We supply bathroom fittings to housing refurbishers and DIY stores, and our range lacks a low-cost cabinet for small bathrooms.
We need a mirrored medicine cabinet with two doors side by side, to hang over a basin.

1. Volume and cost: 50,000 a year, at a factory cost of no more than 10 euros each, without tooling.
2. Size: at most 550 mm wide and 400 mm high, and 110 mm off the wall with the doors shut, handles included.
3. Mass: at most 2.2 kg empty, since one person holds it up while hanging it.
4. Mirror: at least 0.07 m² in view, all in one plane when shut. Daily wiping must not scratch it. If it breaks, the pieces must stay in the door.
5. Storage: two levels behind each door, for jars up to 45 mm across and 80 mm tall. Each level carries 2 kg permanently, and shelves sag less than 2 mm. Shelves come out for cleaning with the doors still fitted.
6. Abuse: 20 kg spread inside for a short time, or 5 kg set on the top, must do no damage.
7. Doors: many cabinets will hang tight against a side wall or shower screen. Each door must still open and shut there with one wet hand, without fingers on the mirror, and stay within the cabinet's width.
8. Door feel: a shut door stays shut and lets go at a pull of 3 to 10 N. A fully open door stays open, even if the cabinet hangs 1 degree out of level.
9. Fixing: tiled masonry, 6 mm drilled holes with ordinary plugs, and a household screwdriver.
10. Surroundings: steam, splashes and household cleaners, at 5 to 40 °C. Nothing may rust, and damp must be able to dry out.

**Design reasoning**

The contents set the loads. Four levels at 2 kg make 8 kg that hangs there for years, and the 20 kg is a short overload. I put that as 10 kg on each compartment floor. At 28 mm from the wall, 200 N tips the cabinet with 200 x 28 = 5,600 N mm. Over 228 mm between the bottom edge and the upper screws, that is only 25 N of pull on the two together. Down the wall, those two may bear it all with the cabinet's own 18 N, or 109 N each, which ordinary 6 mm plugs take in sound masonry. The wall plugs have an easy time; the plastic round the screws is what I must watch. The brief gives no figure for someone dragging an open door past its stop, so I take 30 N at the handle.

**Which way the doors open**

Sliding doors stay within the width, but they put the mirrors in two planes, which the brief rules out. A handle on the rear door also couldn't pass behind the front one. So the doors swing.

Pivots at the outer edges are the usual choice. Beside a side wall they fail the hand: with the door open at 90 degrees, its handle faces the wall with less than 10 mm between them. Widening the body to 550 mm would cure that, at the price of 55 mm of blank plastic. I put both pivots at the middle instead, 7.5 mm either side of the centreline, and the handles at the outer edges. A shut door's handle then stands 24 mm in from the cabinet's side, and an open one has more than 200 mm in front of it. The price is that the doors open one at a time: with both open, the handles meet at about 87 degrees.

**Body**

A folded steel box is the first alternative. At 495 x 352 x 80 mm, a back and four sides in 0.7 mm sheet come to 0.31 m² x 5.5 kg/m² = 1.7 kg. Two doors at about 0.35 kg each bring that to 2.4 kg, over the limit before any shelf, and steel needs paint against rust. At 50,000 a year, one injection moulding carries its tool, and the cost target favours high-impact polystyrene (HIPS) with the white in the resin and the gloss from the tool.

The shell has 2.3 mm walls. Two compartments, 204 x 205 mm at the mouth and 54 mm deep, take the 45 mm jars even in front of a screw head. From the wall forwards, the rear wall takes 2.3 mm, the compartment 53.7 mm, the door rebate 24 mm and the header 15 mm: 95 mm in all. The handles stand 12.6 mm proud of the doors, so the header remains the foremost feature. The header, rim and divider are cored from behind to keep the walls even, and deep walls have at least 1 degree of draft. The tool feeds from behind through two gates, each in a 1 mm deep well so that its stub can't hold the back off the wall.

**Doors and glass**

Acrylic mirror would be lighter, but it scratches under daily wiping. I use silvered float glass, 206 x 208 x 2 mm. Glass of 3 mm would add 0.21 kg over the two doors and use up most of the mass margin. The frame shows 200 x 202 mm of each pane and covers 3 mm at each edge.

HIPS shrinks more than glass. Over 20 °C the difference is about 0.3 mm across the pane, so I leave 0.5 mm at each edge. A 1 mm ABS backing, stuck on with 0.5 mm closed-cell foam tape, guards the silvering and holds broken pieces. The foam takes up the 0.2 mm or so that the backing's corners move on the glass. Tape and backing are die-cut. Eight tabs on the HIPS frame are folded hot over the backing, which saves clips and screws.

**Hinges that also stop and hold**

Bought cupboard hinges mostly need a 35 mm cup, and the door's side border is 10.5 mm wide. Pins moulded on the frame can't enter closed bearings above and below without springing the shell apart. So each door gets two separate acetal hinges. They are set in the shell first, and the door is then pushed on from the front and screwed. Acetal also runs well on polystyrene without grease.

Each hinge has a 6 mm stem. A door weighs about 3.4 N at 106 mm from its axis, so the stems see 3.4 x 106 / 237 = 1.5 N sideways. The lower collar carries the weight on a level seat.

The opening stop is the hard case. The handle is 211.5 mm from the axis and the stop lug 46 mm, so 30 N becomes 138 N on two lugs. I reckon two thirds of it, 92 N, on the lower one. It bears about 2.85 mm from the lug's root, which is 8 x 3.5 mm: 92 x 2.85 / 16.3 = 16 MPa, where acetal yields at about 65. The lug meets the end of a slot in the sill or roof at 95 degrees. That slot is in HIPS, so its corners have a radius of 2.5 mm.

A sprung pip on each hinge rubs on the sill or roof and drops over its front edge at full swing. Its tongue is 22 mm long, 7 wide and 2 thick, and 0.9 mm of bend gives about 3.2 N. Climbing back, two pips at 26 mm radius resist with 33 N mm by a friction of 0.2 alone. A cabinet 1 degree out of level pushes with 3.4 x 106 x sin 1° = 6 N mm.

Shut, two 6 x 3 mm magnets face each other across 0.4 mm. The rims of their cups meet, so the magnets never strike.

**Shelves**

Each shelf is a 2 mm HIPS plate with a 14 mm rim, on rails. With 20 N spread over 203 mm and a section of about 2,270 mm⁴, it sags 5 x 20 x 203³ / (384 x 2,000 x 2,270) = 0.5 mm. Its back rim drops behind a hook, so a dragged jar doesn't bring it along. Lifted, it passes the open door with 1.7 mm to spare.

**Putting it together**

Handles are staked to the empty frames and magnets glued in. The backed glass goes in and the tabs are folded. Shelves slide into the shell, then the hinges and doors go on, with eight stainless ST2.9 x 19 screws driven from behind through openings in the shell. On the wall, the same screws are reached with the door open. The installer sets two ST4.2 x 38 screws, hangs the cabinet on its keyholes, and drives two more through the rear wall.

**Check against the brief**

1. Cost: not costed, so the 10 euros stays open until material, moulding, bought parts and assembly are priced. The one-piece shell, self-coloured HIPS, staked handles and folded tabs serve it. The moulding tools suit 50,000 a year.
2. Size: met, 495 x 352 x 95 mm against 550 x 400 x 110.
3. Mass: met, 1.87 kg against 2.2.
4. Mirror: met for area, 0.081 m² against 0.07, for the single plane and for scratching. Holding broken pieces is to be tested. A pane that settles by its play is covered by only 2.5 mm at the top.
5. Storage: met for jars of 45 x 80 mm, with 50 mm of depth and 90 mm of height at the tightest place, and for shelf removal. Sag is 0.5 mm when new and an estimated 1.3 mm after creep; to be tested.
6. Abuse: to be tested. I estimate 17 MPa in the shell under 20 kg inside, where HIPS yields at 24. A shelf's share, 50 N, gives it only 6 MPa. Left there for good, 20 kg would be too much, so the rating stays at 8 kg. Even that means 17 x 8 / 20 = 6.8 MPa for years; whether the shell bears it at up to 40 °C needs a creep test before release. The hollow top sags an estimated 5 mm under 5 kg, and it must not be given 20 kg.
7. Doors beside a wall: met for the swing and the width, one door at a time: a door reaches 225 mm from the centreline, and the cabinet's side is at 247.5 mm. The handle stands only 0.5 mm from the window's edge, so whether a wet hand keeps off the glass is to be tested.
8. Door feel: to be tested. I estimate 6 N to open, and the pips have five times the hold they need.
9. Fixing: met, with four screws in 6 mm plugs.
10. Surroundings: the screws are stainless and the magnets plated; the plating, and the polystyrene's resistance to cleaners, are to be tested. Damp leaves by the 1.7 mm gaps round the doors, and the lower bearings drain through the bottom.

The weakest point is the opening stop. That it bears 30 N isn't shown: by my estimate, still to be tested, the slot's corners and the door's outer screw boss begin to yield just above that, and a shove of 60 N would damage the door and might break the glass. A cabinet door should survive such a shove, and this one misses that need. Before release, the slot ends in sill and roof, the outer screw bosses and the door frames must be made strong enough that a glazed door takes that shove unbroken. The lower acetal lug would see 184 N, or 32 MPa before the sharp corner at its root is counted, so the lugs need a radius there and a new sum. Still to be worked out are the thickness and corners of the slot ends, the way each outer boss passes its pull into the rail, and how stiff the frame must be to keep the bending out of the glass. Glazed doors must then be pulled against their stops to prove it. The model doesn't have this strengthening yet. Warp of so large a shell is also still to be seen on first mouldings.

design.py (build123d, millimetres) builds the pieces and their assembly, and ends with product, the parts list, where each made piece names the folder of its shop programs. Its other words: bodies: what moves as one, the first standing still; joins: how the copies of a body hold; joints: a tree, each at 0 in the pose drawn; holds_by: the pair that keeps a setting, or hand, or load; stops: copies that meet at the end of a range; followers: pushed along until they touch; order: each copy with the way it comes from, and how far; show: about six seconds of the product at work; stands: false if it is held, hung or bolted down; mounted: what a wall, door or bench holds; set: formed after fitting; limbs: a latch, tab or flap that bends as part of its piece; carries: the load of its use; yearly: how many are made in a year; spec: the ratings, loads, sizes and flows of such a product.

FILE: design.py
"""Wall cabinet with two mirror doors that swing on pivots in front of the divider."""
from math import pi, radians, sqrt, tan

from build123d import *


WALL, SHELL_T = 2, 2.3  # walls of the small mouldings and of the shell
DRAFT = 1
RIB_T, RIB_DRAFT = 1.2, 0.5
EDGE_R, LEAD_IN = 1, 0.5
SIDES = (-1, 1)

# Shell: the rim round the doors lies at y = 0, the wall at y = BACK
WIDTH, HEIGHT, BACK = 495, 352, 80
FLANGE_Y, FLANGE_R = 69, 9
BODY_W, BODY_BOTTOM, BODY_TOP = 475, 11, 343.5  # at the flange
BODY_DRAFT, TOP_SLOPE = 1.5, 4.5
BODY_R, BLEND_R = 7, 3
HEADER_OUT, HEADER_ROLL = 15, 6
BORDER_Z, BORDER_RISE = 254, 4
PANEL_W, PANEL_TOP, PANEL_R, PANEL_SUNK, PANEL_BLEND = 454, 328, 4, 3.5, 1.5
PANEL_Z, PANEL_RISE = 260, 1
NOTCH_D, NOTCH_Z = 5, 327

# Doors
DOOR_W, DOOR_H, DOOR_T = 221, 230, 10
DOOR_X, DOOR_Z = 114, 140.5
DOOR_R, HEEL_R = 7, 1.5
GAP = 1.7
WINDOW_W, WINDOW_H, GLASS_Y = 200, 202, 3.5
GLASS_T, GLASS_LAP, GLASS_PLAY, LIP_W, BACKING_T = 2, 3, 0.5, 1.5, 1
TAPE_T = 0.5
BACKING_Y = GLASS_Y + GLASS_T + TAPE_T
GLASS_W, GLASS_H = WINDOW_W + 2 * GLASS_LAP, WINDOW_H + 2 * GLASS_LAP
TAB_W, TAB_FOLD, TAB_PITCH = 16, 3, 80
RIB_INSET, WEB_Y, WEB_RUN, WEB_END = 6.5, 20, 80, 200  # webs behind the rails, from the hinge edge
STILE_WEB_L, STILE_WEB_Y, STILE_WEB_Z = 190, 15, -12
OPEN_W, OPEN_H = 2 * (DOOR_X + GAP) + DOOR_W, DOOR_H + 2 * GAP
SILL_Z, ROOF_Z = DOOR_Z - OPEN_H / 2, DOOR_Z + OPEN_H / 2

# Hinges, sized from the pivot's axis: a stem in the shell, and a quadrant whose lug meets the back of the rim
PIVOT_X, PIVOT_Y, COLLAR_D, COLLAR_H = 7.5, 6, 7.5, 1
SWING = 95
PIVOT_D, PIVOT_PLAY, PIVOT_L, PIVOT_CORE = 6, 0.3, 5, 2.5
BEARING_W, BEARING_T = 10, 4.5  # in sill and roof
HUB_X, HUB_W, HUB_H, HUB_PLAY = 3.5, 10, 8.5, 0.2
HINGE_T, QUADRANT_R, QUADRANT_HEEL, ARM_T, ARM_H = 3.5, 51, 6, 3, 9.5
ARM_Y = WEB_Y - PIVOT_Y
LUG_R, LUG_W, LUG_T, LUG_H, LUG_PLAY, STOP_Y, STOP_R = 46, 8, 3.5, 4.5, 1.5, 4, 2.5
TONGUE_L, TONGUE_W, TONGUE_T, TONGUE_SLIT = 22, 7, 2, 1.5
PIP_X, PIP_R, PIP_PRESS = 24.5, 3, 0.9  # rubs on sill or roof, and drops over its front edge at full swing
PIP = Vector(PIP_X, -PIVOT_Y - PIP_R / 2).rotate(Axis.Z, SWING)
HINGE_SCREW_X = (15, 44)
HINGE_SCREW = (2.9, 19, 5.5, 2.4)  # ST2.9 pan head: d, length, head
PILOT_D, PILOT_LEAD, CLEAR_D, BOSS_D = 2.4, 7, 3.2, 6.4
BOSS_RUN, BOSS_BLEND = 30, 1.5

# Inside
LEDGE_Y, REAR_Y = 24, BACK - SHELL_T
BUFFER_W, BUFFER_Z = 6, 238.5  # upper closing stops
BAY_W, BAY_H, BAY_X, BAY_R = 204, 205, 115, 6
SHELF_D, SHELF_H, SHELF_Z, SHELF_R, SHELF_PLAY = 57, 14, 145, 4, 0.5
SHELF_W = BAY_W - 2 * SHELF_PLAY
SHELF_SEAT = Plane((0, -SHELF_D, -SHELF_H)).rotated((RIB_DRAFT, 0, 0))
SEAT_Z = SHELF_Z - SHELF_H + SHELF_D * tan(radians(RIB_DRAFT))  # under the shelf's back rim
HOOK_W, HOOK_H, HOOK_GAP, SHELF_LIFT = 14, 2, 3.5, 3  # a shelf is lifted off its hook and drawn out
RAIL_W, RAIL_T = 7, 2.2  # at the rear wall
RAIL_X = (BAY_W + WALL - RAIL_W) / 2
RAIL_Z = (SEAT_Z - RAIL_T / 2, SHELF_Z + SHELF_LIFT + RAIL_T / 2)
FIX_PITCH, KEYHOLE_Z, ANCHOR_Z = 360, 228, 50
WALL_SCREW = (4.2, 38, 8, 3.5)  # ST4.2 pan head: d, length, head
SCREW_HOLE, KEYHOLE_D, KEYHOLE_DROP = 5, 9, 10
PLUG_D, PLUG_L, PLUG_BORE = 6, 30, 3.2
GATE_X, GATE_Z, WELL_D, WELL_DEPTH = 30, 185, 14, 1  # a well takes each gate's stub, so that the back lies flat on the wall

# Handles
HANDLE_X, HANDLE_Z = 105, -69  # from the middle of the door
HANDLE_W, HANDLE_H, FOOT_H, FOOT_PITCH = 9, 12, 6, 26
FEET = [(0, s * FOOT_PITCH / 2) for s in SIDES]
BOW_R, BOW_T, WEB_T = 12.5, 3.5, 3.5
BOW_CENTRE = HANDLE_H - BOW_R
RIDGE_R, RIDGE_H = 1.8, 0.6
DIMPLE_R, DIMPLE_DEPTH = 2.5, 0.8
PEG_D, PEG_HOLE, STAKE_D, STAKE_H = 3, 3.2, 4.5, 1.2  # the stile leaves room for a staking tip of 6
CORING_D, CORING_DEPTH = 5.6, 3

# Catches: a magnet in the door's lower rail pulls on one in the ledge with about 6 N, and the rims of their cups meet
MAGNET_X, MAGNET_Z = 98, -109  # from the middle of the door
MAGNET_D, MAGNET_T, MAGNET_PLAY, MAGNET_SUNK, CUP_D = 6, 3, 0.1, 0.2, 8.8


def rise(run, angle):
    return run * tan(radians(angle))


def front(y):
    """An upright plane at y that faces the room."""
    return Plane.XZ.offset(-y)


def edges_at(part, y):
    return part.edges().filter_by_position(Axis.Y, y - 0.01, y + 0.01)


def block(w, h, r, y0, y1, x=0, z=0, angle=DRAFT):
    """A w x h block with corners of radius r at y0, which narrows by its draft toward y1."""
    with BuildPart() as part:
        with BuildSketch():
            RectangleRounded(w, h, r) if r else Rectangle(w, h)
        extrude(amount=abs(y1 - y0), taper=angle)
    return Plane((x, y0, z), x_dir=(1, 0, 0), z_dir=(0, y1 - y0, 0)) * part.part


def header_recess(t):
    """The room in front of the header's panel, which rolls back to the rim at its lower edge."""
    face_y = t + PANEL_SUNK - HEADER_OUT
    with BuildPart() as recess:
        add(block(PANEL_W + 2 * t, 2 * (PANEL_TOP - DOOR_Z + t), PANEL_R + t, t - HEADER_OUT, t, z=DOOR_Z))
        with BuildSketch(Plane.YZ) as panel:
            Polygon((t, PANEL_Z + t), (t, HEIGHT), (face_y, HEIGHT), (face_y, PANEL_Z + PANEL_RISE + t), align=None)
            fillet(panel.vertices().sort_by(Axis.Y)[1], HEADER_ROLL - t)
        extrude(amount=WIDTH / 2, both=True, mode=Mode.SUBTRACT)
        # The panel blends into its border, whose inner edge is rounded on the show face
        fillet(edges_at(recess, face_y).sort_by(Axis.Z)[-1], PANEL_BLEND + t / 2)
        if t == 0:
            add(block(WIDTH, 2 * HEIGHT, 0, -HEADER_OUT, -HEADER_OUT - WALL, z=DOOR_Z))
            fillet(recess.faces().filter_by(Axis.Y).sort_by(Axis.Y)[1].inner_wires()[0].edges(), PANEL_BLEND)
    return recess.part


def rebate(t):
    """The room that the doors shut into."""
    return block(OPEN_W + 2 * t, OPEN_H + 2 * t, DOOR_R + GAP + t, t, LEDGE_Y + t, z=DOOR_Z)


def shell_form(t):
    """The shell as a solid, t under its show face: 0 is the outside, SHELL_T the hollow behind it."""
    root_y, nose_y, depth = FLANGE_Y + t, t - HEADER_OUT, FLANGE_Y + HEADER_OUT
    with BuildPart() as form:
        # Body, with the header stepped forward
        with BuildSketch(Plane.YZ) as side:
            Polygon((root_y, BODY_BOTTOM + t), (root_y, BODY_TOP - t), (nose_y, BODY_TOP - t - rise(depth, TOP_SLOPE)),
                    (nose_y, BORDER_Z + BORDER_RISE + t), (t, BORDER_Z + t),
                    (t, BODY_BOTTOM + t + rise(FLANGE_Y, BODY_DRAFT)), align=None)
            throat, chin = side.vertices().sort_by(Axis.Y)[2:4]
            fillet(chin, HEADER_ROLL - t)
            fillet(side.vertices().sort_by_distance(throat)[0], EDGE_R + t)
        extrude(amount=WIDTH / 2, both=True)
        with BuildSketch(), Locations((0, root_y - depth / 2)):
            Trapezoid(BODY_W - 2 * t, depth, 90 - BODY_DRAFT, rotation=180)
        extrude(amount=HEIGHT, mode=Mode.INTERSECT)
        fillet([e for e in form.edges() if e.bounding_box().size.Y > depth / 2], BODY_R - t)
        fillet(form.faces().sort_by(Axis.Y)[0].edges().sort_by(Axis.Z)[-1], BLEND_R - t)
        # Wall flange
        add(block(WIDTH - 2 * t, HEIGHT - 2 * t, FLANGE_R - t, BACK, root_y, z=HEIGHT / 2, angle=BODY_DRAFT))
        fillet(form.faces().filter_by(Axis.Y).sort_by(Axis.Y)[-2].outer_wire().edges(), BLEND_R - t)
        fillet(form.faces().filter_by(Axis.Y).sort_by(Axis.Y)[-2].inner_wires()[0].edges(), BLEND_R + t)
        add(header_recess(t), mode=Mode.SUBTRACT)
        add(rebate(t), mode=Mode.SUBTRACT)
        # Two compartments
        for x in (-BAY_X, BAY_X):
            add(block(BAY_W + 2 * t, BAY_H + 2 * t, BAY_R + t, LEDGE_Y + t, REAR_Y + t, x, DOOR_Z), mode=Mode.SUBTRACT)
    return form.part


def hinge_windows():
    """Openings in the ledge for the quadrants, and slots in sill and roof for their lugs"""
    back, sill, floor = LEDGE_Y + SHELL_T, SILL_Z + rise(LEDGE_Y, DRAFT), DOOR_Z - BAY_H / 2 - SHELL_T
    inner, outer = (LUG_R + s * (LUG_W / 2 + LUG_PLAY) for s in SIDES)
    with BuildPart() as windows:
        with BuildSketch(Plane.YZ):
            Polygon((LEDGE_Y, sill), (back, sill - EDGE_R), (back, floor), (LEDGE_Y, floor), align=None)
        extrude(amount=PIVOT_X + QUADRANT_R + GAP)
        with BuildSketch(Plane.XY.offset(sill)) as slot, Locations((PIVOT_X, 0)):
            Polygon((inner, STOP_Y), (outer, STOP_Y), (outer + rise(back, DRAFT), back),
                    (sqrt(inner ** 2 - (back - PIVOT_Y) ** 2), back), align=None)
            fillet(slot.vertices().group_by(Axis.Y)[0], STOP_R)
        extrude(amount=-LUG_H)
        add(rebate(0), mode=Mode.SUBTRACT)
        mirror(about=Plane.YZ)
        mirror(about=Plane.XY.offset(DOOR_Z))
    return windows.part


def shell_windows():
    with BuildPart() as windows:
        add(hinge_windows())
        # Notch in the flange's rim
        with Locations((-WIDTH / 2, BACK, NOTCH_Z)):
            Cylinder(NOTCH_D / 2, 3 * SHELL_T, rotation=(0, 90, 0))
        # Windows behind the shelf hooks
        for x in (-BAY_X, BAY_X):
            add(block(HOOK_W + WALL, 2 * HOOK_H, 0, BACK, REAR_Y - HOOK_GAP, x, SEAT_Z + HOOK_H - SHELF_PLAY, 3 * DRAFT))
    return windows.part


def bearing_holes(end):
    """Two holes in the roof (end 1), or in the sill (end -1) and the bottom wall, which they drain"""
    foot, top = (ROOF_Z - GAP, ROOF_Z + BEARING_T) if end > 0 else (0, SILL_Z + GAP)
    with BuildPart() as holes:
        with BuildSketch(Plane.XY.offset(foot)), Locations([(s * PIVOT_X, PIVOT_Y) for s in SIDES]):
            Circle((PIVOT_D + PIVOT_PLAY) / 2 + (0 if end > 0 else rise(top, RIB_DRAFT)))
        extrude(amount=top - foot, taper=RIB_DRAFT)
    return holes.part


def shelf_hook():
    """A ramped tooth on the rear wall, behind which a shelf's back rim drops"""
    tooth, foot = REAR_Y - HOOK_GAP, SEAT_Z - SHELF_PLAY - WALL
    with BuildPart() as hook:
        add(block(HOOK_W, WALL + SHELF_PLAY + HOOK_H, 0, REAR_Y, tooth - 2 * HOOK_H, z=(foot + SEAT_Z + HOOK_H) / 2))
        chamfer(edges_at(hook, tooth - 2 * HOOK_H).sort_by(Axis.Z)[-1], HOOK_H + SHELF_PLAY)
    return hook.part


def magnet_pocket(floor_y):
    """A seat for a magnet, open at the door's back, and cored on to the wall at floor_y"""
    with BuildPart() as pocket:
        with BuildSketch():
            Circle((MAGNET_D + MAGNET_PLAY) / 2)
        extrude(amount=MAGNET_T + MAGNET_SUNK)
        with BuildSketch():
            Circle(MAGNET_D / 2 - 2 * LEAD_IN)
        extrude(amount=abs(floor_y - DOOR_T), taper=DRAFT)
    return Plane((0, DOOR_T, 0), x_dir=(1, 0, 0), z_dir=(0, floor_y - DOOR_T, 0)) * pocket.part


def make_shell():
    with BuildPart() as shell:
        add(shell_form(0))
        fillet(edges_at(shell, REAR_Y), EDGE_R)
        fillet([e for e in edges_at(shell, 0) if abs(e.center().X) < (OPEN_W + EDGE_R) / 2
                and abs(e.center().Z - DOOR_Z) < (OPEN_H + EDGE_R) / 2], EDGE_R)
        add(shell_form(SHELL_T), mode=Mode.SUBTRACT)
        for side in SIDES:
            # Shelf rails and hook
            for x in (BAY_X - RAIL_X, BAY_X + RAIL_X):
                for z in RAIL_Z:
                    add(block(RAIL_W, RAIL_T, 0, REAR_Y, LEDGE_Y + EDGE_R, side * x, z, RIB_DRAFT))
            add(Pos(side * BAY_X, 0, 0) * shelf_hook())
            # Closing stop and magnet cup on the ledge
            add(block(BUFFER_W, SHELL_T, 0, LEDGE_Y, DOOR_T, side * (OPEN_W + SHELL_T - BUFFER_W) / 2, BUFFER_Z))
            cup_x, cup_z = side * (DOOR_X + MAGNET_X), DOOR_Z + MAGNET_Z
            with BuildSketch(front(LEDGE_Y)), Locations((cup_x, cup_z)):
                Circle(CUP_D / 2)
            extrude(amount=LEDGE_Y - DOOR_T, taper=RIB_DRAFT)
            add(Pos(cup_x, 0, cup_z) * magnet_pocket(LEDGE_Y), mode=Mode.SUBTRACT)
            # Bearing bosses under the sill and over the roof
            for z in (SILL_Z - BEARING_T + WALL, ROOF_Z + BEARING_T - WALL):
                add(block(BEARING_W, 2 * WALL, 0, SHELL_T, PIVOT_Y + BEARING_W / 2, side * PIVOT_X, z, RIB_DRAFT))
            # Level seat for the lower collar, run back to the ledge
            with Locations((side * PIVOT_X, PIVOT_Y, SILL_Z)):
                Cylinder(COLLAR_D / 2, 2 * (GAP - COLLAR_H))
            add(block(COLLAR_D, 2 * (GAP - COLLAR_H), 0, PIVOT_Y, LEDGE_Y, side * PIVOT_X, SILL_Z, -RIB_DRAFT))
            # Gate well in the back of the rear wall, which keeps its thickness
            for y, d, mode in ((REAR_Y, WELL_D + WALL, Mode.ADD), (BACK, WELL_D, Mode.SUBTRACT)):
                with BuildSketch(front(y)), Locations((side * GATE_X, GATE_Z)):
                    Circle(d / 2 + WELL_DEPTH)
                extrude(amount=WELL_DEPTH, taper=45, mode=mode)
            # Keyhole and lower screw hole
            with BuildSketch(front(BACK)), Locations((side * FIX_PITCH / 2, 0)):
                with Locations((0, KEYHOLE_Z - KEYHOLE_DROP / 2)):
                    SlotCenterToCenter(KEYHOLE_DROP, SCREW_HOLE, rotation=90)
                with Locations((0, KEYHOLE_Z - KEYHOLE_DROP)):
                    Circle(KEYHOLE_D / 2)
                with Locations((0, ANCHOR_Z)):
                    Circle(SCREW_HOLE / 2)
            extrude(amount=SHELL_T, mode=Mode.SUBTRACT)
        add([shell_windows(), bearing_holes(-1), bearing_holes(1)], mode=Mode.SUBTRACT)
    return shell.part


def door_form(t):
    """The right door as a solid, t under its show face."""
    with BuildPart() as form:
        with BuildSketch() as outline:
            Rectangle(DOOR_W - 2 * t, DOOR_H - 2 * t)
            fillet(outline.vertices().group_by(Axis.X)[-1], DOOR_R - t)
            fillet(outline.vertices().group_by(Axis.X)[0], HEEL_R - t / 2)
        extrude(amount=DOOR_T - t, taper=DRAFT)
    return front(DOOR_T) * form.part


def window():
    return block(WINDOW_W, WINDOW_H, 0, 0, GLASS_Y)


def mirror_tab(folded):
    """A tab above the glass's edge: moulded upright, then folded over the backing by a hot tool"""
    glass_back, lean = BACKING_Y + BACKING_T, rise(TAB_FOLD, DRAFT)
    top = glass_back + (RIB_T if folded else RIB_T * pi / 4 + TAB_FOLD)
    inside = [(top, -TAB_FOLD), (glass_back, -TAB_FOLD), (glass_back, lean)] if folded else [(top, 2 * lean)]
    with BuildPart() as tab:
        with BuildSketch(Plane.YZ) as section:
            Polygon((WALL, 0), *inside[::-1], (top, RIB_T - 2 * lean), (WALL, RIB_T), align=None)
            if folded:
                fillet(section.vertices().sort_by_distance((top, RIB_T))[0], RIB_T)
        extrude(amount=TAB_W / 2, both=True)
        add(block(TAB_W, TAB_W, 0, WALL, top), mode=Mode.INTERSECT)
    return tab.part


def hub_room(end):
    """Room for a hinge's hub, through the door's top (end 1) or bottom (end -1) edge"""
    return block(HUB_W + 2 * HUB_PLAY, 2 * (HUB_H + 2 * HUB_PLAY), 0, WEB_Y, WALL,
                 PIVOT_X - DOOR_X + HUB_X, end * DOOR_H / 2, RIB_DRAFT)


def rail_webs(end):
    """Webs behind the top (end 1) or bottom (end -1) rail, with a socket and two bosses for its hinge"""
    heel, axis, edge, rib_z = -DOOR_W / 2, PIVOT_X - DOOR_X, end * DOOR_H / 2, end * (DOOR_H / 2 - RIB_INSET)
    socket_w, socket_h = HUB_W + 2 * (HUB_PLAY + RIB_T), HUB_H + 2 * HUB_PLAY + RIB_T - WALL / 2
    with BuildPart() as webs:
        add(block(DOOR_W - WALL, RIB_T, 0, WALL, WEB_Y, 0, rib_z, RIB_DRAFT))
        add(block(DOOR_W - 2 * HEEL_R, WALL, 0, DOOR_T, WEB_Y, 0, edge - end * WALL / 2))
        add(block(socket_w, socket_h, 0, WALL, WEB_Y, axis + HUB_X, edge - end * (socket_h + WALL) / 2, RIB_DRAFT))
        add(block(2 * WALL, socket_h, HEEL_R, DOOR_T, WEB_Y, heel + WALL, edge - end * socket_h / 2))
        with BuildSketch(front(WALL)) as bosses:
            with Locations([(axis + x, rib_z) for x in HINGE_SCREW_X]):
                Circle(BOSS_D / 2)
                with Locations((0, end * BOSS_D / 2)):
                    Rectangle(WALL, 2 * WALL)
            # The outer boss takes the pull of the opening stop, and runs out into its web
            with Locations((axis + HINGE_SCREW_X[-1], rib_z)):
                Polygon((0, -RIB_T), (BOSS_RUN, -RIB_T / 3), (BOSS_RUN, RIB_T / 3), (0, RIB_T), align=None)
            fillet(bosses.vertices().group_by(Axis.X)[-2], BOSS_BLEND)
        extrude(amount=WALL - WEB_Y, taper=RIB_DRAFT)
        with BuildSketch(front(WEB_Y - PILOT_LEAD)), Locations([(axis + x, rib_z) for x in HINGE_SCREW_X]):
            Circle(PILOT_D / 2)
        extrude(amount=WEB_Y - PILOT_LEAD - WALL, taper=RIB_DRAFT, mode=Mode.SUBTRACT)
        with BuildSketch(front(WEB_Y)), Locations([(axis + x, rib_z) for x in HINGE_SCREW_X]):
            Circle(CLEAR_D / 2)
        extrude(amount=PILOT_LEAD, taper=DRAFT, mode=Mode.SUBTRACT)
        # They run out toward the free edge
        with BuildSketch():
            Polygon((heel, 0), (-heel, 0), (-heel, DOOR_T), (heel + WEB_END, DOOR_T),
                    (heel + WEB_RUN, WEB_Y), (heel, WEB_Y), align=None)
        extrude(amount=DOOR_H, both=True, mode=Mode.INTERSECT)
    return webs.part


def make_right_door(folded=True):
    with BuildPart() as door:
        add(door_form(0))
        fillet(door.faces().sort_by(Axis.Y)[0].edges(), EDGE_R)
        add(door_form(WALL), mode=Mode.SUBTRACT)
        # Window, with a lip that the glass lies on
        add(block(WINDOW_W + 2 * LIP_W, WINDOW_H + 2 * LIP_W, LIP_W, WALL, GLASS_Y))
        add(window(), mode=Mode.SUBTRACT)
        # Holes for the handle's pegs
        with BuildSketch(front(WALL)), Locations((HANDLE_X, HANDLE_Z)), GridLocations(0, FOOT_PITCH, 1, 2):
            Circle(PEG_HOLE / 2)
        extrude(amount=WALL, mode=Mode.SUBTRACT)
        # Two tabs at each edge of the glass
        tab = mirror_tab(folded)
        for turn, span in zip((0, 90, 180, 270), (GLASS_H, GLASS_W) * 2):
            for along in (-TAB_PITCH / 2, TAB_PITCH / 2):
                add(Rot(0, turn, 0) * Pos(along, 0, span / 2 + GLASS_PLAY) * tab)
        for end in SIDES:
            add(rail_webs(end))
            add(hub_room(end), mode=Mode.SUBTRACT)
        # Web behind the free stile
        add(block(WALL, STILE_WEB_L, 0, DOOR_T, STILE_WEB_Y, DOOR_W / 2 - WALL / 2, STILE_WEB_Z))
        chamfer(edges_at(door, STILE_WEB_Y).filter_by(Axis.X), STILE_WEB_Y - DOOR_T - LEAD_IN)
        # Magnet cup
        with BuildSketch(front(WALL)), Locations((MAGNET_X, MAGNET_Z)):
            Circle(CUP_D / 2)
        extrude(amount=WALL - DOOR_T, taper=RIB_DRAFT)
        add(Pos(MAGNET_X, 0, MAGNET_Z) * magnet_pocket(WALL), mode=Mode.SUBTRACT)
    return door.part


def make_left_door(folded=True):
    return mirror(make_right_door(folded), Plane.YZ)

def handle_form():
    """The handle as a solid: a ridged bow between two dimpled feet, on z = 0 and along y."""
    with BuildPart() as ridge:
        with Locations((0, 0, BOW_CENTRE)):
            Torus(BOW_R + RIDGE_H - RIDGE_R, RIDGE_R, rotation=(0, 90, 0))
        split(bisect_by=Plane.XY.offset(FOOT_H - EDGE_R))
    with BuildPart() as form:
        with BuildSketch(Plane.YZ) as side:
            with Locations((0, BOW_CENTRE)):
                Circle(BOW_R)
            Rectangle(2 * FOOT_PITCH, 2 * FOOT_H)
            fillet(side.vertices().group_by(Axis.Y)[-1].sort_by(Axis.X)[1:3], BLEND_R)
        extrude(amount=HANDLE_W, both=True)
        with BuildSketch():
            SlotCenterToCenter(FOOT_PITCH, HANDLE_W, rotation=90)
        extrude(amount=2 * HANDLE_H, taper=BODY_DRAFT, mode=Mode.INTERSECT)
        fillet(form.edges().sort_by(Axis.Z)[-1], EDGE_R)
        add(ridge.part)
        with Locations((0, 0, FOOT_H + DIMPLE_R - DIMPLE_DEPTH)), Locations(FEET):
            Sphere(DIMPLE_R, rotation=(90, 0, 0), mode=Mode.SUBTRACT)
    return form.part


def handle_hollows():
    with BuildPart() as hollows:
        # Finger hollows under the bow, on both sides of its web
        with Locations((0, 0, BOW_CENTRE)):
            Cylinder(BOW_R - BOW_T, 2 * HANDLE_W, rotation=(0, 90, 0))
        with BuildSketch(Plane.XZ):
            Trapezoid(WEB_T, 2 * BOW_R, 90 - DRAFT, rotation=180)
        extrude(amount=BOW_R, both=True, mode=Mode.SUBTRACT)
        # Feet cored round their pegs
        with BuildSketch(), Locations(FEET):
            Circle(CORING_D / 2)
        extrude(amount=CORING_DEPTH, taper=DRAFT)
    return hollows.part


def make_handle(staked=True):
    with BuildPart() as handle:
        add(handle_form())
        add(handle_hollows(), mode=Mode.SUBTRACT)
        # Pegs, whose tails are melted into heads behind the door
        tail = 0 if staked else STAKE_H * (STAKE_D / PEG_D) ** 2
        length = CORING_DEPTH + WALL + tail
        with Locations((0, 0, CORING_DEPTH - length / 2)), Locations(FEET):
            Cone(PEG_D / 2 - rise(tail, DRAFT), PEG_D / 2 + rise(CORING_DEPTH + WALL, DRAFT), length)
        if staked:
            with Locations((0, 0, -WALL - STAKE_H / 2)), Locations(FEET):
                Cylinder(STAKE_D / 2, STAKE_H)
    return handle.part


def hinge_screw_holes():
    with BuildPart() as holes:
        with BuildSketch(front(ARM_Y)), Locations([(x, RIB_INSET) for x in HINGE_SCREW_X]):
            Circle(CLEAR_D / 2)
        extrude(amount=-ARM_T)
    return holes.part


def make_right_hand_hinge():
    """Under the right door and over the left one; the pivot is the z axis, the door's edge z = 0"""
    hub_y, tip = WALL + HUB_PLAY - PIVOT_Y, -COLLAR_H - PIVOT_L
    with BuildPart() as hinge:
        # Quadrant, with an arm along its front edge that is screwed behind the door's rail
        with BuildSketch() as quadrant:
            Circle(QUADRANT_R)
            with Locations((-QUADRANT_HEEL, EDGE_R)):
                Rectangle(2 * QUADRANT_R, QUADRANT_R, align=(Align.MIN, Align.MIN), mode=Mode.INTERSECT)
            fillet(quadrant.vertices().sort_by(Axis.Y)[-1], EDGE_R)
        extrude(amount=ARM_H, taper=DRAFT)
        split(bisect_by=front(ARM_Y), keep=Keep.BOTTOM)
        with BuildSketch(Plane.YZ) as step:
            Polygon((ARM_Y + ARM_T, HINGE_T), (QUADRANT_R, HINGE_T), (QUADRANT_R, ARM_H),
                    (ARM_Y + ARM_T - rise(ARM_H - HINGE_T, RIB_DRAFT), ARM_H), align=None)
        extrude(amount=QUADRANT_R, both=True, mode=Mode.SUBTRACT)
        # Hollow hub, which lies in the door's socket
        with BuildSketch(), Locations((HUB_X, (hub_y + ARM_Y) / 2)):
            Trapezoid(HUB_W, ARM_Y - hub_y, 90 - RIB_DRAFT, rotation=180)
        extrude(amount=HUB_H)
        with BuildSketch(Plane.XY.offset(HUB_H)), Locations((HUB_X, (hub_y + WALL + ARM_Y) / 2)):
            RectangleRounded(HUB_W - 2 * WALL, ARM_Y - hub_y - WALL, EDGE_R)
        extrude(amount=ARM_T - HUB_H, taper=DRAFT, mode=Mode.SUBTRACT)
        add(hinge_screw_holes(), mode=Mode.SUBTRACT)
        # Collar and cored stem
        with BuildSketch(Plane.XZ) as stem:
            Polygon((0, 0), (COLLAR_D / 2, 0), (COLLAR_D / 2, -COLLAR_H), (PIVOT_D / 2, -COLLAR_H),
                    (PIVOT_D / 2, tip), (0, tip), align=None)
            chamfer(stem.vertices().group_by(Axis.Y)[0].sort_by(Axis.X)[-1], LEAD_IN)
        revolve()
        with BuildSketch(Plane.XY.offset(tip)):
            Circle(PIVOT_CORE / 2)
        extrude(amount=-tip, taper=RIB_DRAFT, mode=Mode.SUBTRACT)
        # Stop lug
        with BuildSketch(Plane.XY.rotated((0, 0, SWING))), Locations((LUG_R, STOP_Y - PIVOT_Y + LUG_T / 2)):
            RectangleRounded(LUG_W, LUG_T, EDGE_R)
        extrude(amount=-LUG_H, taper=RIB_DRAFT)
        # Springy tongue with its pip, cored from behind
        with BuildSketch(Plane.XY.offset(HINGE_T)), Locations((PIP.X + (TONGUE_L - TONGUE_W / 2 - TONGUE_SLIT) / 2, PIP.Y)):
            RectangleRounded(TONGUE_L + TONGUE_W / 2 + TONGUE_SLIT, TONGUE_W + 2 * TONGUE_SLIT, LEAD_IN)
        extrude(amount=-HINGE_T, taper=DRAFT, mode=Mode.SUBTRACT)
        with BuildSketch(), Locations((PIP.X + TONGUE_L / 2, PIP.Y)):
            SlotCenterToCenter(TONGUE_L, TONGUE_W)
        extrude(amount=TONGUE_T)
        with BuildPart():
            with Locations((PIP.X, PIP.Y, PIP_R - GAP - PIP_PRESS)):
                Sphere(PIP_R, rotation=(90, 0, 0))
            split(bisect_by=Plane.XY, keep=Keep.BOTTOM)
        with BuildSketch(Plane.XY.offset(TONGUE_T)), Locations(PIP):
            Circle(PIP_R / 2)
        extrude(amount=-TONGUE_T, taper=DRAFT, mode=Mode.SUBTRACT)
    return hinge.part


def make_left_hand_hinge():
    return mirror(make_right_hand_hinge(), Plane.YZ)


def make_shelf():
    """A plate with a rim turned down, tapered like its compartment; top at z = 0, back edge at y = 0"""
    with BuildPart() as shelf:
        for t, mode in ((0, Mode.ADD), (WALL, Mode.SUBTRACT)):
            with BuildSketch(Plane.XY.offset(-SHELF_H)) as plan, Locations((0, -SHELF_D / 2)):
                Trapezoid(SHELF_W - 2 * t, SHELF_D - 2 * t, 90 - DRAFT)
                fillet(plan.vertices(), SHELF_R - t)
            extrude(amount=SHELF_H - t, taper=DRAFT, mode=mode)
            fillet(shelf.edges().filter_by_position(Axis.Z, -t - 0.1, -t + 0.1), BLEND_R - t)
        # The rim slopes with the draft of the rail under it
        split(bisect_by=SHELF_SEAT)
    return shelf.part


def make_mirror():
    with BuildPart() as glass:
        Box(GLASS_W, GLASS_T, GLASS_H, align=(Align.CENTER, Align.MIN, Align.CENTER))
    return glass.part


def pane_sheet(t):
    with BuildPart() as sheet:
        with BuildSketch():
            RectangleRounded(GLASS_W, GLASS_H, EDGE_R)
        extrude(amount=t)
    return sheet.part


def make_mirror_tape():
    """Closed-cell foam with mirror-safe acrylic adhesive on both faces: it gives as the backing grows with heat"""
    return pane_sheet(TAPE_T)


def make_backing():
    """Sheet taped over the mirror's back: it guards the silvering and holds the pieces of a broken pane"""
    return pane_sheet(BACKING_T)


def make_magnet():
    """Nickel-plated neodymium disc, N35; the two of a catch face with unlike poles"""
    with BuildPart() as magnet:
        Cylinder(MAGNET_D / 2, MAGNET_T, align=(Align.CENTER, Align.CENTER, Align.MIN))
    return magnet.part


def make_screw(d, length, head_d, head_t):
    """Pan-head tapping screw; without its cross recess"""
    r, head = d / 2, head_d / 2
    with BuildPart() as screw:
        with BuildSketch(Plane.XZ):
            Polygon((0, -length), (0.2 * r, -length), (r, 0.8 * d - length), (r, 0), (head, 0),
                    (head, head / 2), (0.65 * head, head_t), (0, head_t), align=None)
        revolve()
    return screw.part


def make_wall_plug():
    """Nylon plug for a 6 mm hole in the wall; without its slit and barbs"""
    with BuildPart() as plug:
        with BuildSketch():
            Circle(PLUG_D / 2)
            Circle(PLUG_BORE / 2, mode=Mode.SUBTRACT)
        extrude(amount=-PLUG_L)
    return plug.part


if __name__ == "__main__":
    glass, backing, handle, shelf, magnet = make_mirror(), make_backing(), make_handle(), make_shelf(), make_magnet()
    tape, right_hand, left_hand = make_mirror_tape(), make_right_hand_hinge(), make_left_hand_hinge()
    hinge_screw, wall_screw, plug = make_screw(*HINGE_SCREW), make_screw(*WALL_SCREW), make_wall_plug()
    foot, top = DOOR_Z - DOOR_H / 2, DOOR_Z + DOOR_H / 2
    hinge_fixings = [(s * (PIVOT_X + x), z) for s in SIDES for z in (foot + RIB_INSET, top - RIB_INSET) for x in HINGE_SCREW_X]
    fixings = [(s * FIX_PITCH / 2, z) for z in (KEYHOLE_Z + (SCREW_HOLE - WALL_SCREW[0]) / 2, ANCHOR_Z) for s in SIDES]
    assembly = Compound(children=[
        Location() * make_shell(),  # Shell-1
        Location((-DOOR_X, 0, DOOR_Z)) * make_left_door(),  # Left door-1
        Location((DOOR_X, 0, DOOR_Z)) * make_right_door(),  # Right door-1
        *[Location((s * DOOR_X, GLASS_Y, DOOR_Z)) * glass for s in SIDES],  # Mirror
        *[Location((s * DOOR_X, GLASS_Y + GLASS_T, DOOR_Z), (-90, 0, 0)) * tape for s in SIDES],  # Mirror tape
        *[Location((s * DOOR_X, BACKING_Y, DOOR_Z), (-90, 0, 0)) * backing for s in SIDES],  # Backing
        *[Location((s * (DOOR_X + HANDLE_X), 0, DOOR_Z + HANDLE_Z), (90, 0, 0)) * handle for s in SIDES],  # Handle
        Location((-PIVOT_X, PIVOT_Y, foot)) * left_hand,  # Left-hand hinge-1
        Location((PIVOT_X, PIVOT_Y, top), (0, 180, 0)) * left_hand,  # Left-hand hinge-2
        Location((-PIVOT_X, PIVOT_Y, top), (0, 180, 0)) * right_hand,  # Right-hand hinge-1
        Location((PIVOT_X, PIVOT_Y, foot)) * right_hand,  # Right-hand hinge-2
        *[Location((x, WEB_Y + ARM_T, z), (-90, 0, 0)) * hinge_screw for x, z in hinge_fixings],  # Hinge screw
        *[Location((s * (DOOR_X + MAGNET_X), DOOR_T + way * MAGNET_SUNK, DOOR_Z + MAGNET_Z), (-90 * way, 0, 0)) * magnet
          for way in SIDES for s in SIDES],  # Magnet
        *[Location((s * BAY_X, REAR_Y - SHELF_PLAY, SHELF_Z)) * shelf for s in SIDES],  # Shelf
        *[Location((x, REAR_Y, z), (90, 0, 0)) * wall_screw for x, z in fixings],  # Wall screw
        *[Location((x, BACK, z), (90, 0, 0)) * plug for x, z in fixings],  # Wall plug
    ])

DOORS = [(1, "left", "Left door-1", -1), (2, "right", "Right door-1", 1)]
# Each hinge: its copy, its detent, its hand, its door's side and its end of the door
HINGES = [(f"{kind}-hand hinge-{n}", f"{hand} {'lower' if k == s else 'upper'} detent", k, s, -k * s)
          for n, hand, door, s in DOORS for kind, k in (("Left", -1), ("Right", 1))]
TONGUE_TIP, TONGUE_ROOT = PIP.X - TONGUE_W / 2 - LEAD_IN, PIP.X + TONGUE_L - LEAD_IN
WHITE = {"material": "HIPS", "finish": "white plastic"}
ACETAL = {"material": "acetal (POM)", "finish": "white plastic"}
PLUGS = [f"Wall plug-{n}" for n in (1, 2, 3, 4)]

product = {
    "name": "Mirrored wall cabinet",
    "yearly": 50000,
    "pieces": {
        "Shell": {"folder": "shell", **WHITE},
        "Left door": {"folder": "left_door", **WHITE, "set": True},
        "Right door": {"folder": "right_door", **WHITE, "set": True},
        "Handle": {"folder": "handle", **WHITE, "set": True},
        "Shelf": {"folder": "shelf", **WHITE},
        "Left-hand hinge": {"folder": "left_hand_hinge", **ACETAL},
        "Right-hand hinge": {"folder": "right_hand_hinge", **ACETAL},
        "Backing": {"folder": "backing", "material": "ABS", "finish": "white plastic"},
        "Mirror tape": {"folder": "mirror_tape", "material": "foam", "finish": "white foam"},
        "Mirror": {"bought": f"silvered mirror glass {GLASS_W} x {GLASS_H} x {GLASS_T}, edges ground", "material": "glass",
                   "finish": "chrome", "grams": 214},  # clear glass, silvered and painted on its back
        "Magnet": {"bought": f"MAGNET {MAGNET_D}x{MAGNET_T}"},
        "Hinge screw": {"bought": "TAPPING {}x{}".format(*HINGE_SCREW), "finish": "stainless steel"},
        "Wall screw": {"bought": "TAPPING {}x{}".format(*WALL_SCREW), "finish": "stainless steel"},
        "Wall plug": {"bought": f"nylon wall plug {PLUG_D} x {PLUG_L}", "material": "PA6", "finish": "grey plastic", "grams": 1},
    },
    "bodies": {"cabinet": ["Shell-1"],
               **{hand: [door, *(f"{piece}-{n}" for piece in ("Mirror", "Mirror tape", "Backing", "Handle", "Magnet",
                                                              "Left-hand hinge", "Right-hand hinge")),
                         *(f"Hinge screw-{4 * n - k}" for k in range(4))] for n, hand, door, s in DOORS}},
    "joins": [join for n, hand, door, s in DOORS for join in (
        [f"Handle-{n}", door, "stake"], [door, f"Backing-{n}", "stake"],
        [f"Mirror tape-{n}", f"Mirror-{n}", "glue"], [f"Backing-{n}", f"Mirror tape-{n}", "glue"],
        [f"Magnet-{n}", door, "glue"], [f"Magnet-{n + 2}", "Shell-1", "glue"], [f"Shelf-{n}", "Shell-1", "rests"])],
    # One door at a time: opened together, their handles meet at about 87 degrees
    # The magnets hold a shut door, and the pips of its hinges an open one
    "joints": [{"name": f"{hand} door", "type": "hinge", "on": "cabinet", "moves": hand,
                "at": [s * PIVOT_X, PIVOT_Y, DOOR_Z], "axis": [0, 0, -s], "range": [0, SWING],
                "holds_by": [f"Magnet-{n + 2}", f"Magnet-{n}"]} for n, hand, door, s in DOORS],
    "stops": [stop for n, hand, door, s in DOORS for stop in (
        {"joint": f"{hand} door", "at": 0, "between": [door, "Shell-1"]},
        {"joint": f"{hand} door", "at": SWING, "between": [f"Left-hand hinge-{n}", "Shell-1"]},
        {"joint": f"{hand} door", "at": SWING, "between": [f"Right-hand hinge-{n}", "Shell-1"]})],
    "limbs": [{"name": detent, "of": hinge,
               "box": [[min(k * TONGUE_TIP, k * TONGUE_ROOT), PIP.Y - TONGUE_W / 2 - LEAD_IN, -PIP_R],
                       [max(k * TONGUE_TIP, k * TONGUE_ROOT), PIP.Y + TONGUE_W / 2 + LEAD_IN, HINGE_T]],
               "at": [s * (PIVOT_X + TONGUE_ROOT), PIVOT_Y + PIP.Y, DOOR_Z + end * (DOOR_H - TONGUE_T) / 2],
               "axis": [0, k, 0], "range": [0, 4]} for hinge, detent, k, s, end in HINGES],
    "followers": [{"joint": detent, "between": [detent, "Shell-1"], "toward": -1} for hinge, detent, *_ in HINGES],
    "order": [
        {"put": ["Shell-1"]},
        {"put": ["Magnet-3", "Magnet-4"], "from": [0, -1, 0], "travel": 40},
        # The lower screws are driven last, on site, through the open doors
        {"put": ["Wall screw-3", "Wall screw-4"], "from": [0, -1, 0], "travel": 140},
        {"put": ["Shelf-1", "Shelf-2"], "path": [[0, 0, SHELF_LIFT - SHELF_PLAY], [0, -100, 0]]},
        *[{"put": [hinge], "path": [[0, 0, -end * (PIVOT_L + LEAD_IN)], [0, -80, 0]]} for hinge, *_, end in HINGES],
        *[step for n, hand, door, s in DOORS for step in (
            # The handle is staked while the frame is still empty; then the backed glass goes in, and the tabs are folded
            {"group": f"{hand} frame", "steps": [{"put": [door]},
                                                 {"put": [f"Handle-{n}"], "from": [0, -1, 0], "travel": 20},
                                                 {"put": [f"Magnet-{n}"], "from": [0, 1, 0], "travel": 20}]},
            {"group": hand, "steps": [{"put": [f"Mirror-{n}"]},
                                      {"put": [f"Mirror tape-{n}"], "from": [0, 1, 0], "travel": 20},
                                      {"put": [f"Backing-{n}"], "from": [0, 1, 0], "travel": 20},
                                      {"put": [f"@{hand} frame"], "from": [0, -1, 0], "travel": 30}]},
            {"put": [f"@{hand}"], "from": [0, -1, 0], "travel": 60})],
        # Driven from behind, through the openings in the ledge; on the wall they are reached with the door open
        {"put": [f"Hinge screw-{n}" for n in range(1, 9)], "from": [0, 1, 0], "travel": 90},
        # Plugs and upper screws go into the wall first, and the cabinet is hung on them
        {"put": ["Wall screw-1", "Wall screw-2"], "path": [[0, 0, -KEYHOLE_DROP], [0, 45, 0]]},
        {"put": PLUGS, "from": [0, 1, 0], "travel": 45},
    ],
    "show": [{"move": {"left door": SWING}, "seconds": 1.5}, {"move": {"left door": 0}, "seconds": 1.5},
             {"move": {"right door": SWING}, "seconds": 1.5}, {"move": {"right door": 0}, "seconds": 1.5}],
    "carries": [{"on": ["Shelf-1"], "newtons": 20}, {"on": ["Shelf-2"], "newtons": 20}, {"on": ["Shell-1"], "newtons": 40}],
    "stands": False,
    "mounted": PLUGS,
    "spec": {"size": [WIDTH, None, HEIGHT], "grams": 1870,
             # The two floors share the wall fixings' 200 N; the hollow header takes a hand or a few things set on it
             "loads": [*({"on": "Shell-1", "newtons": 200 / 2, "way": [0, 0, -1],
                          "at": [s * BAY_X, (LEDGE_Y + BACK) / 2, DOOR_Z - BAY_H / 2]} for s in SIDES),
                       {"on": "Shell-1", "newtons": 50, "way": [0, 0, -1], "at": [0, BACK / 2, BODY_TOP]}]},
}
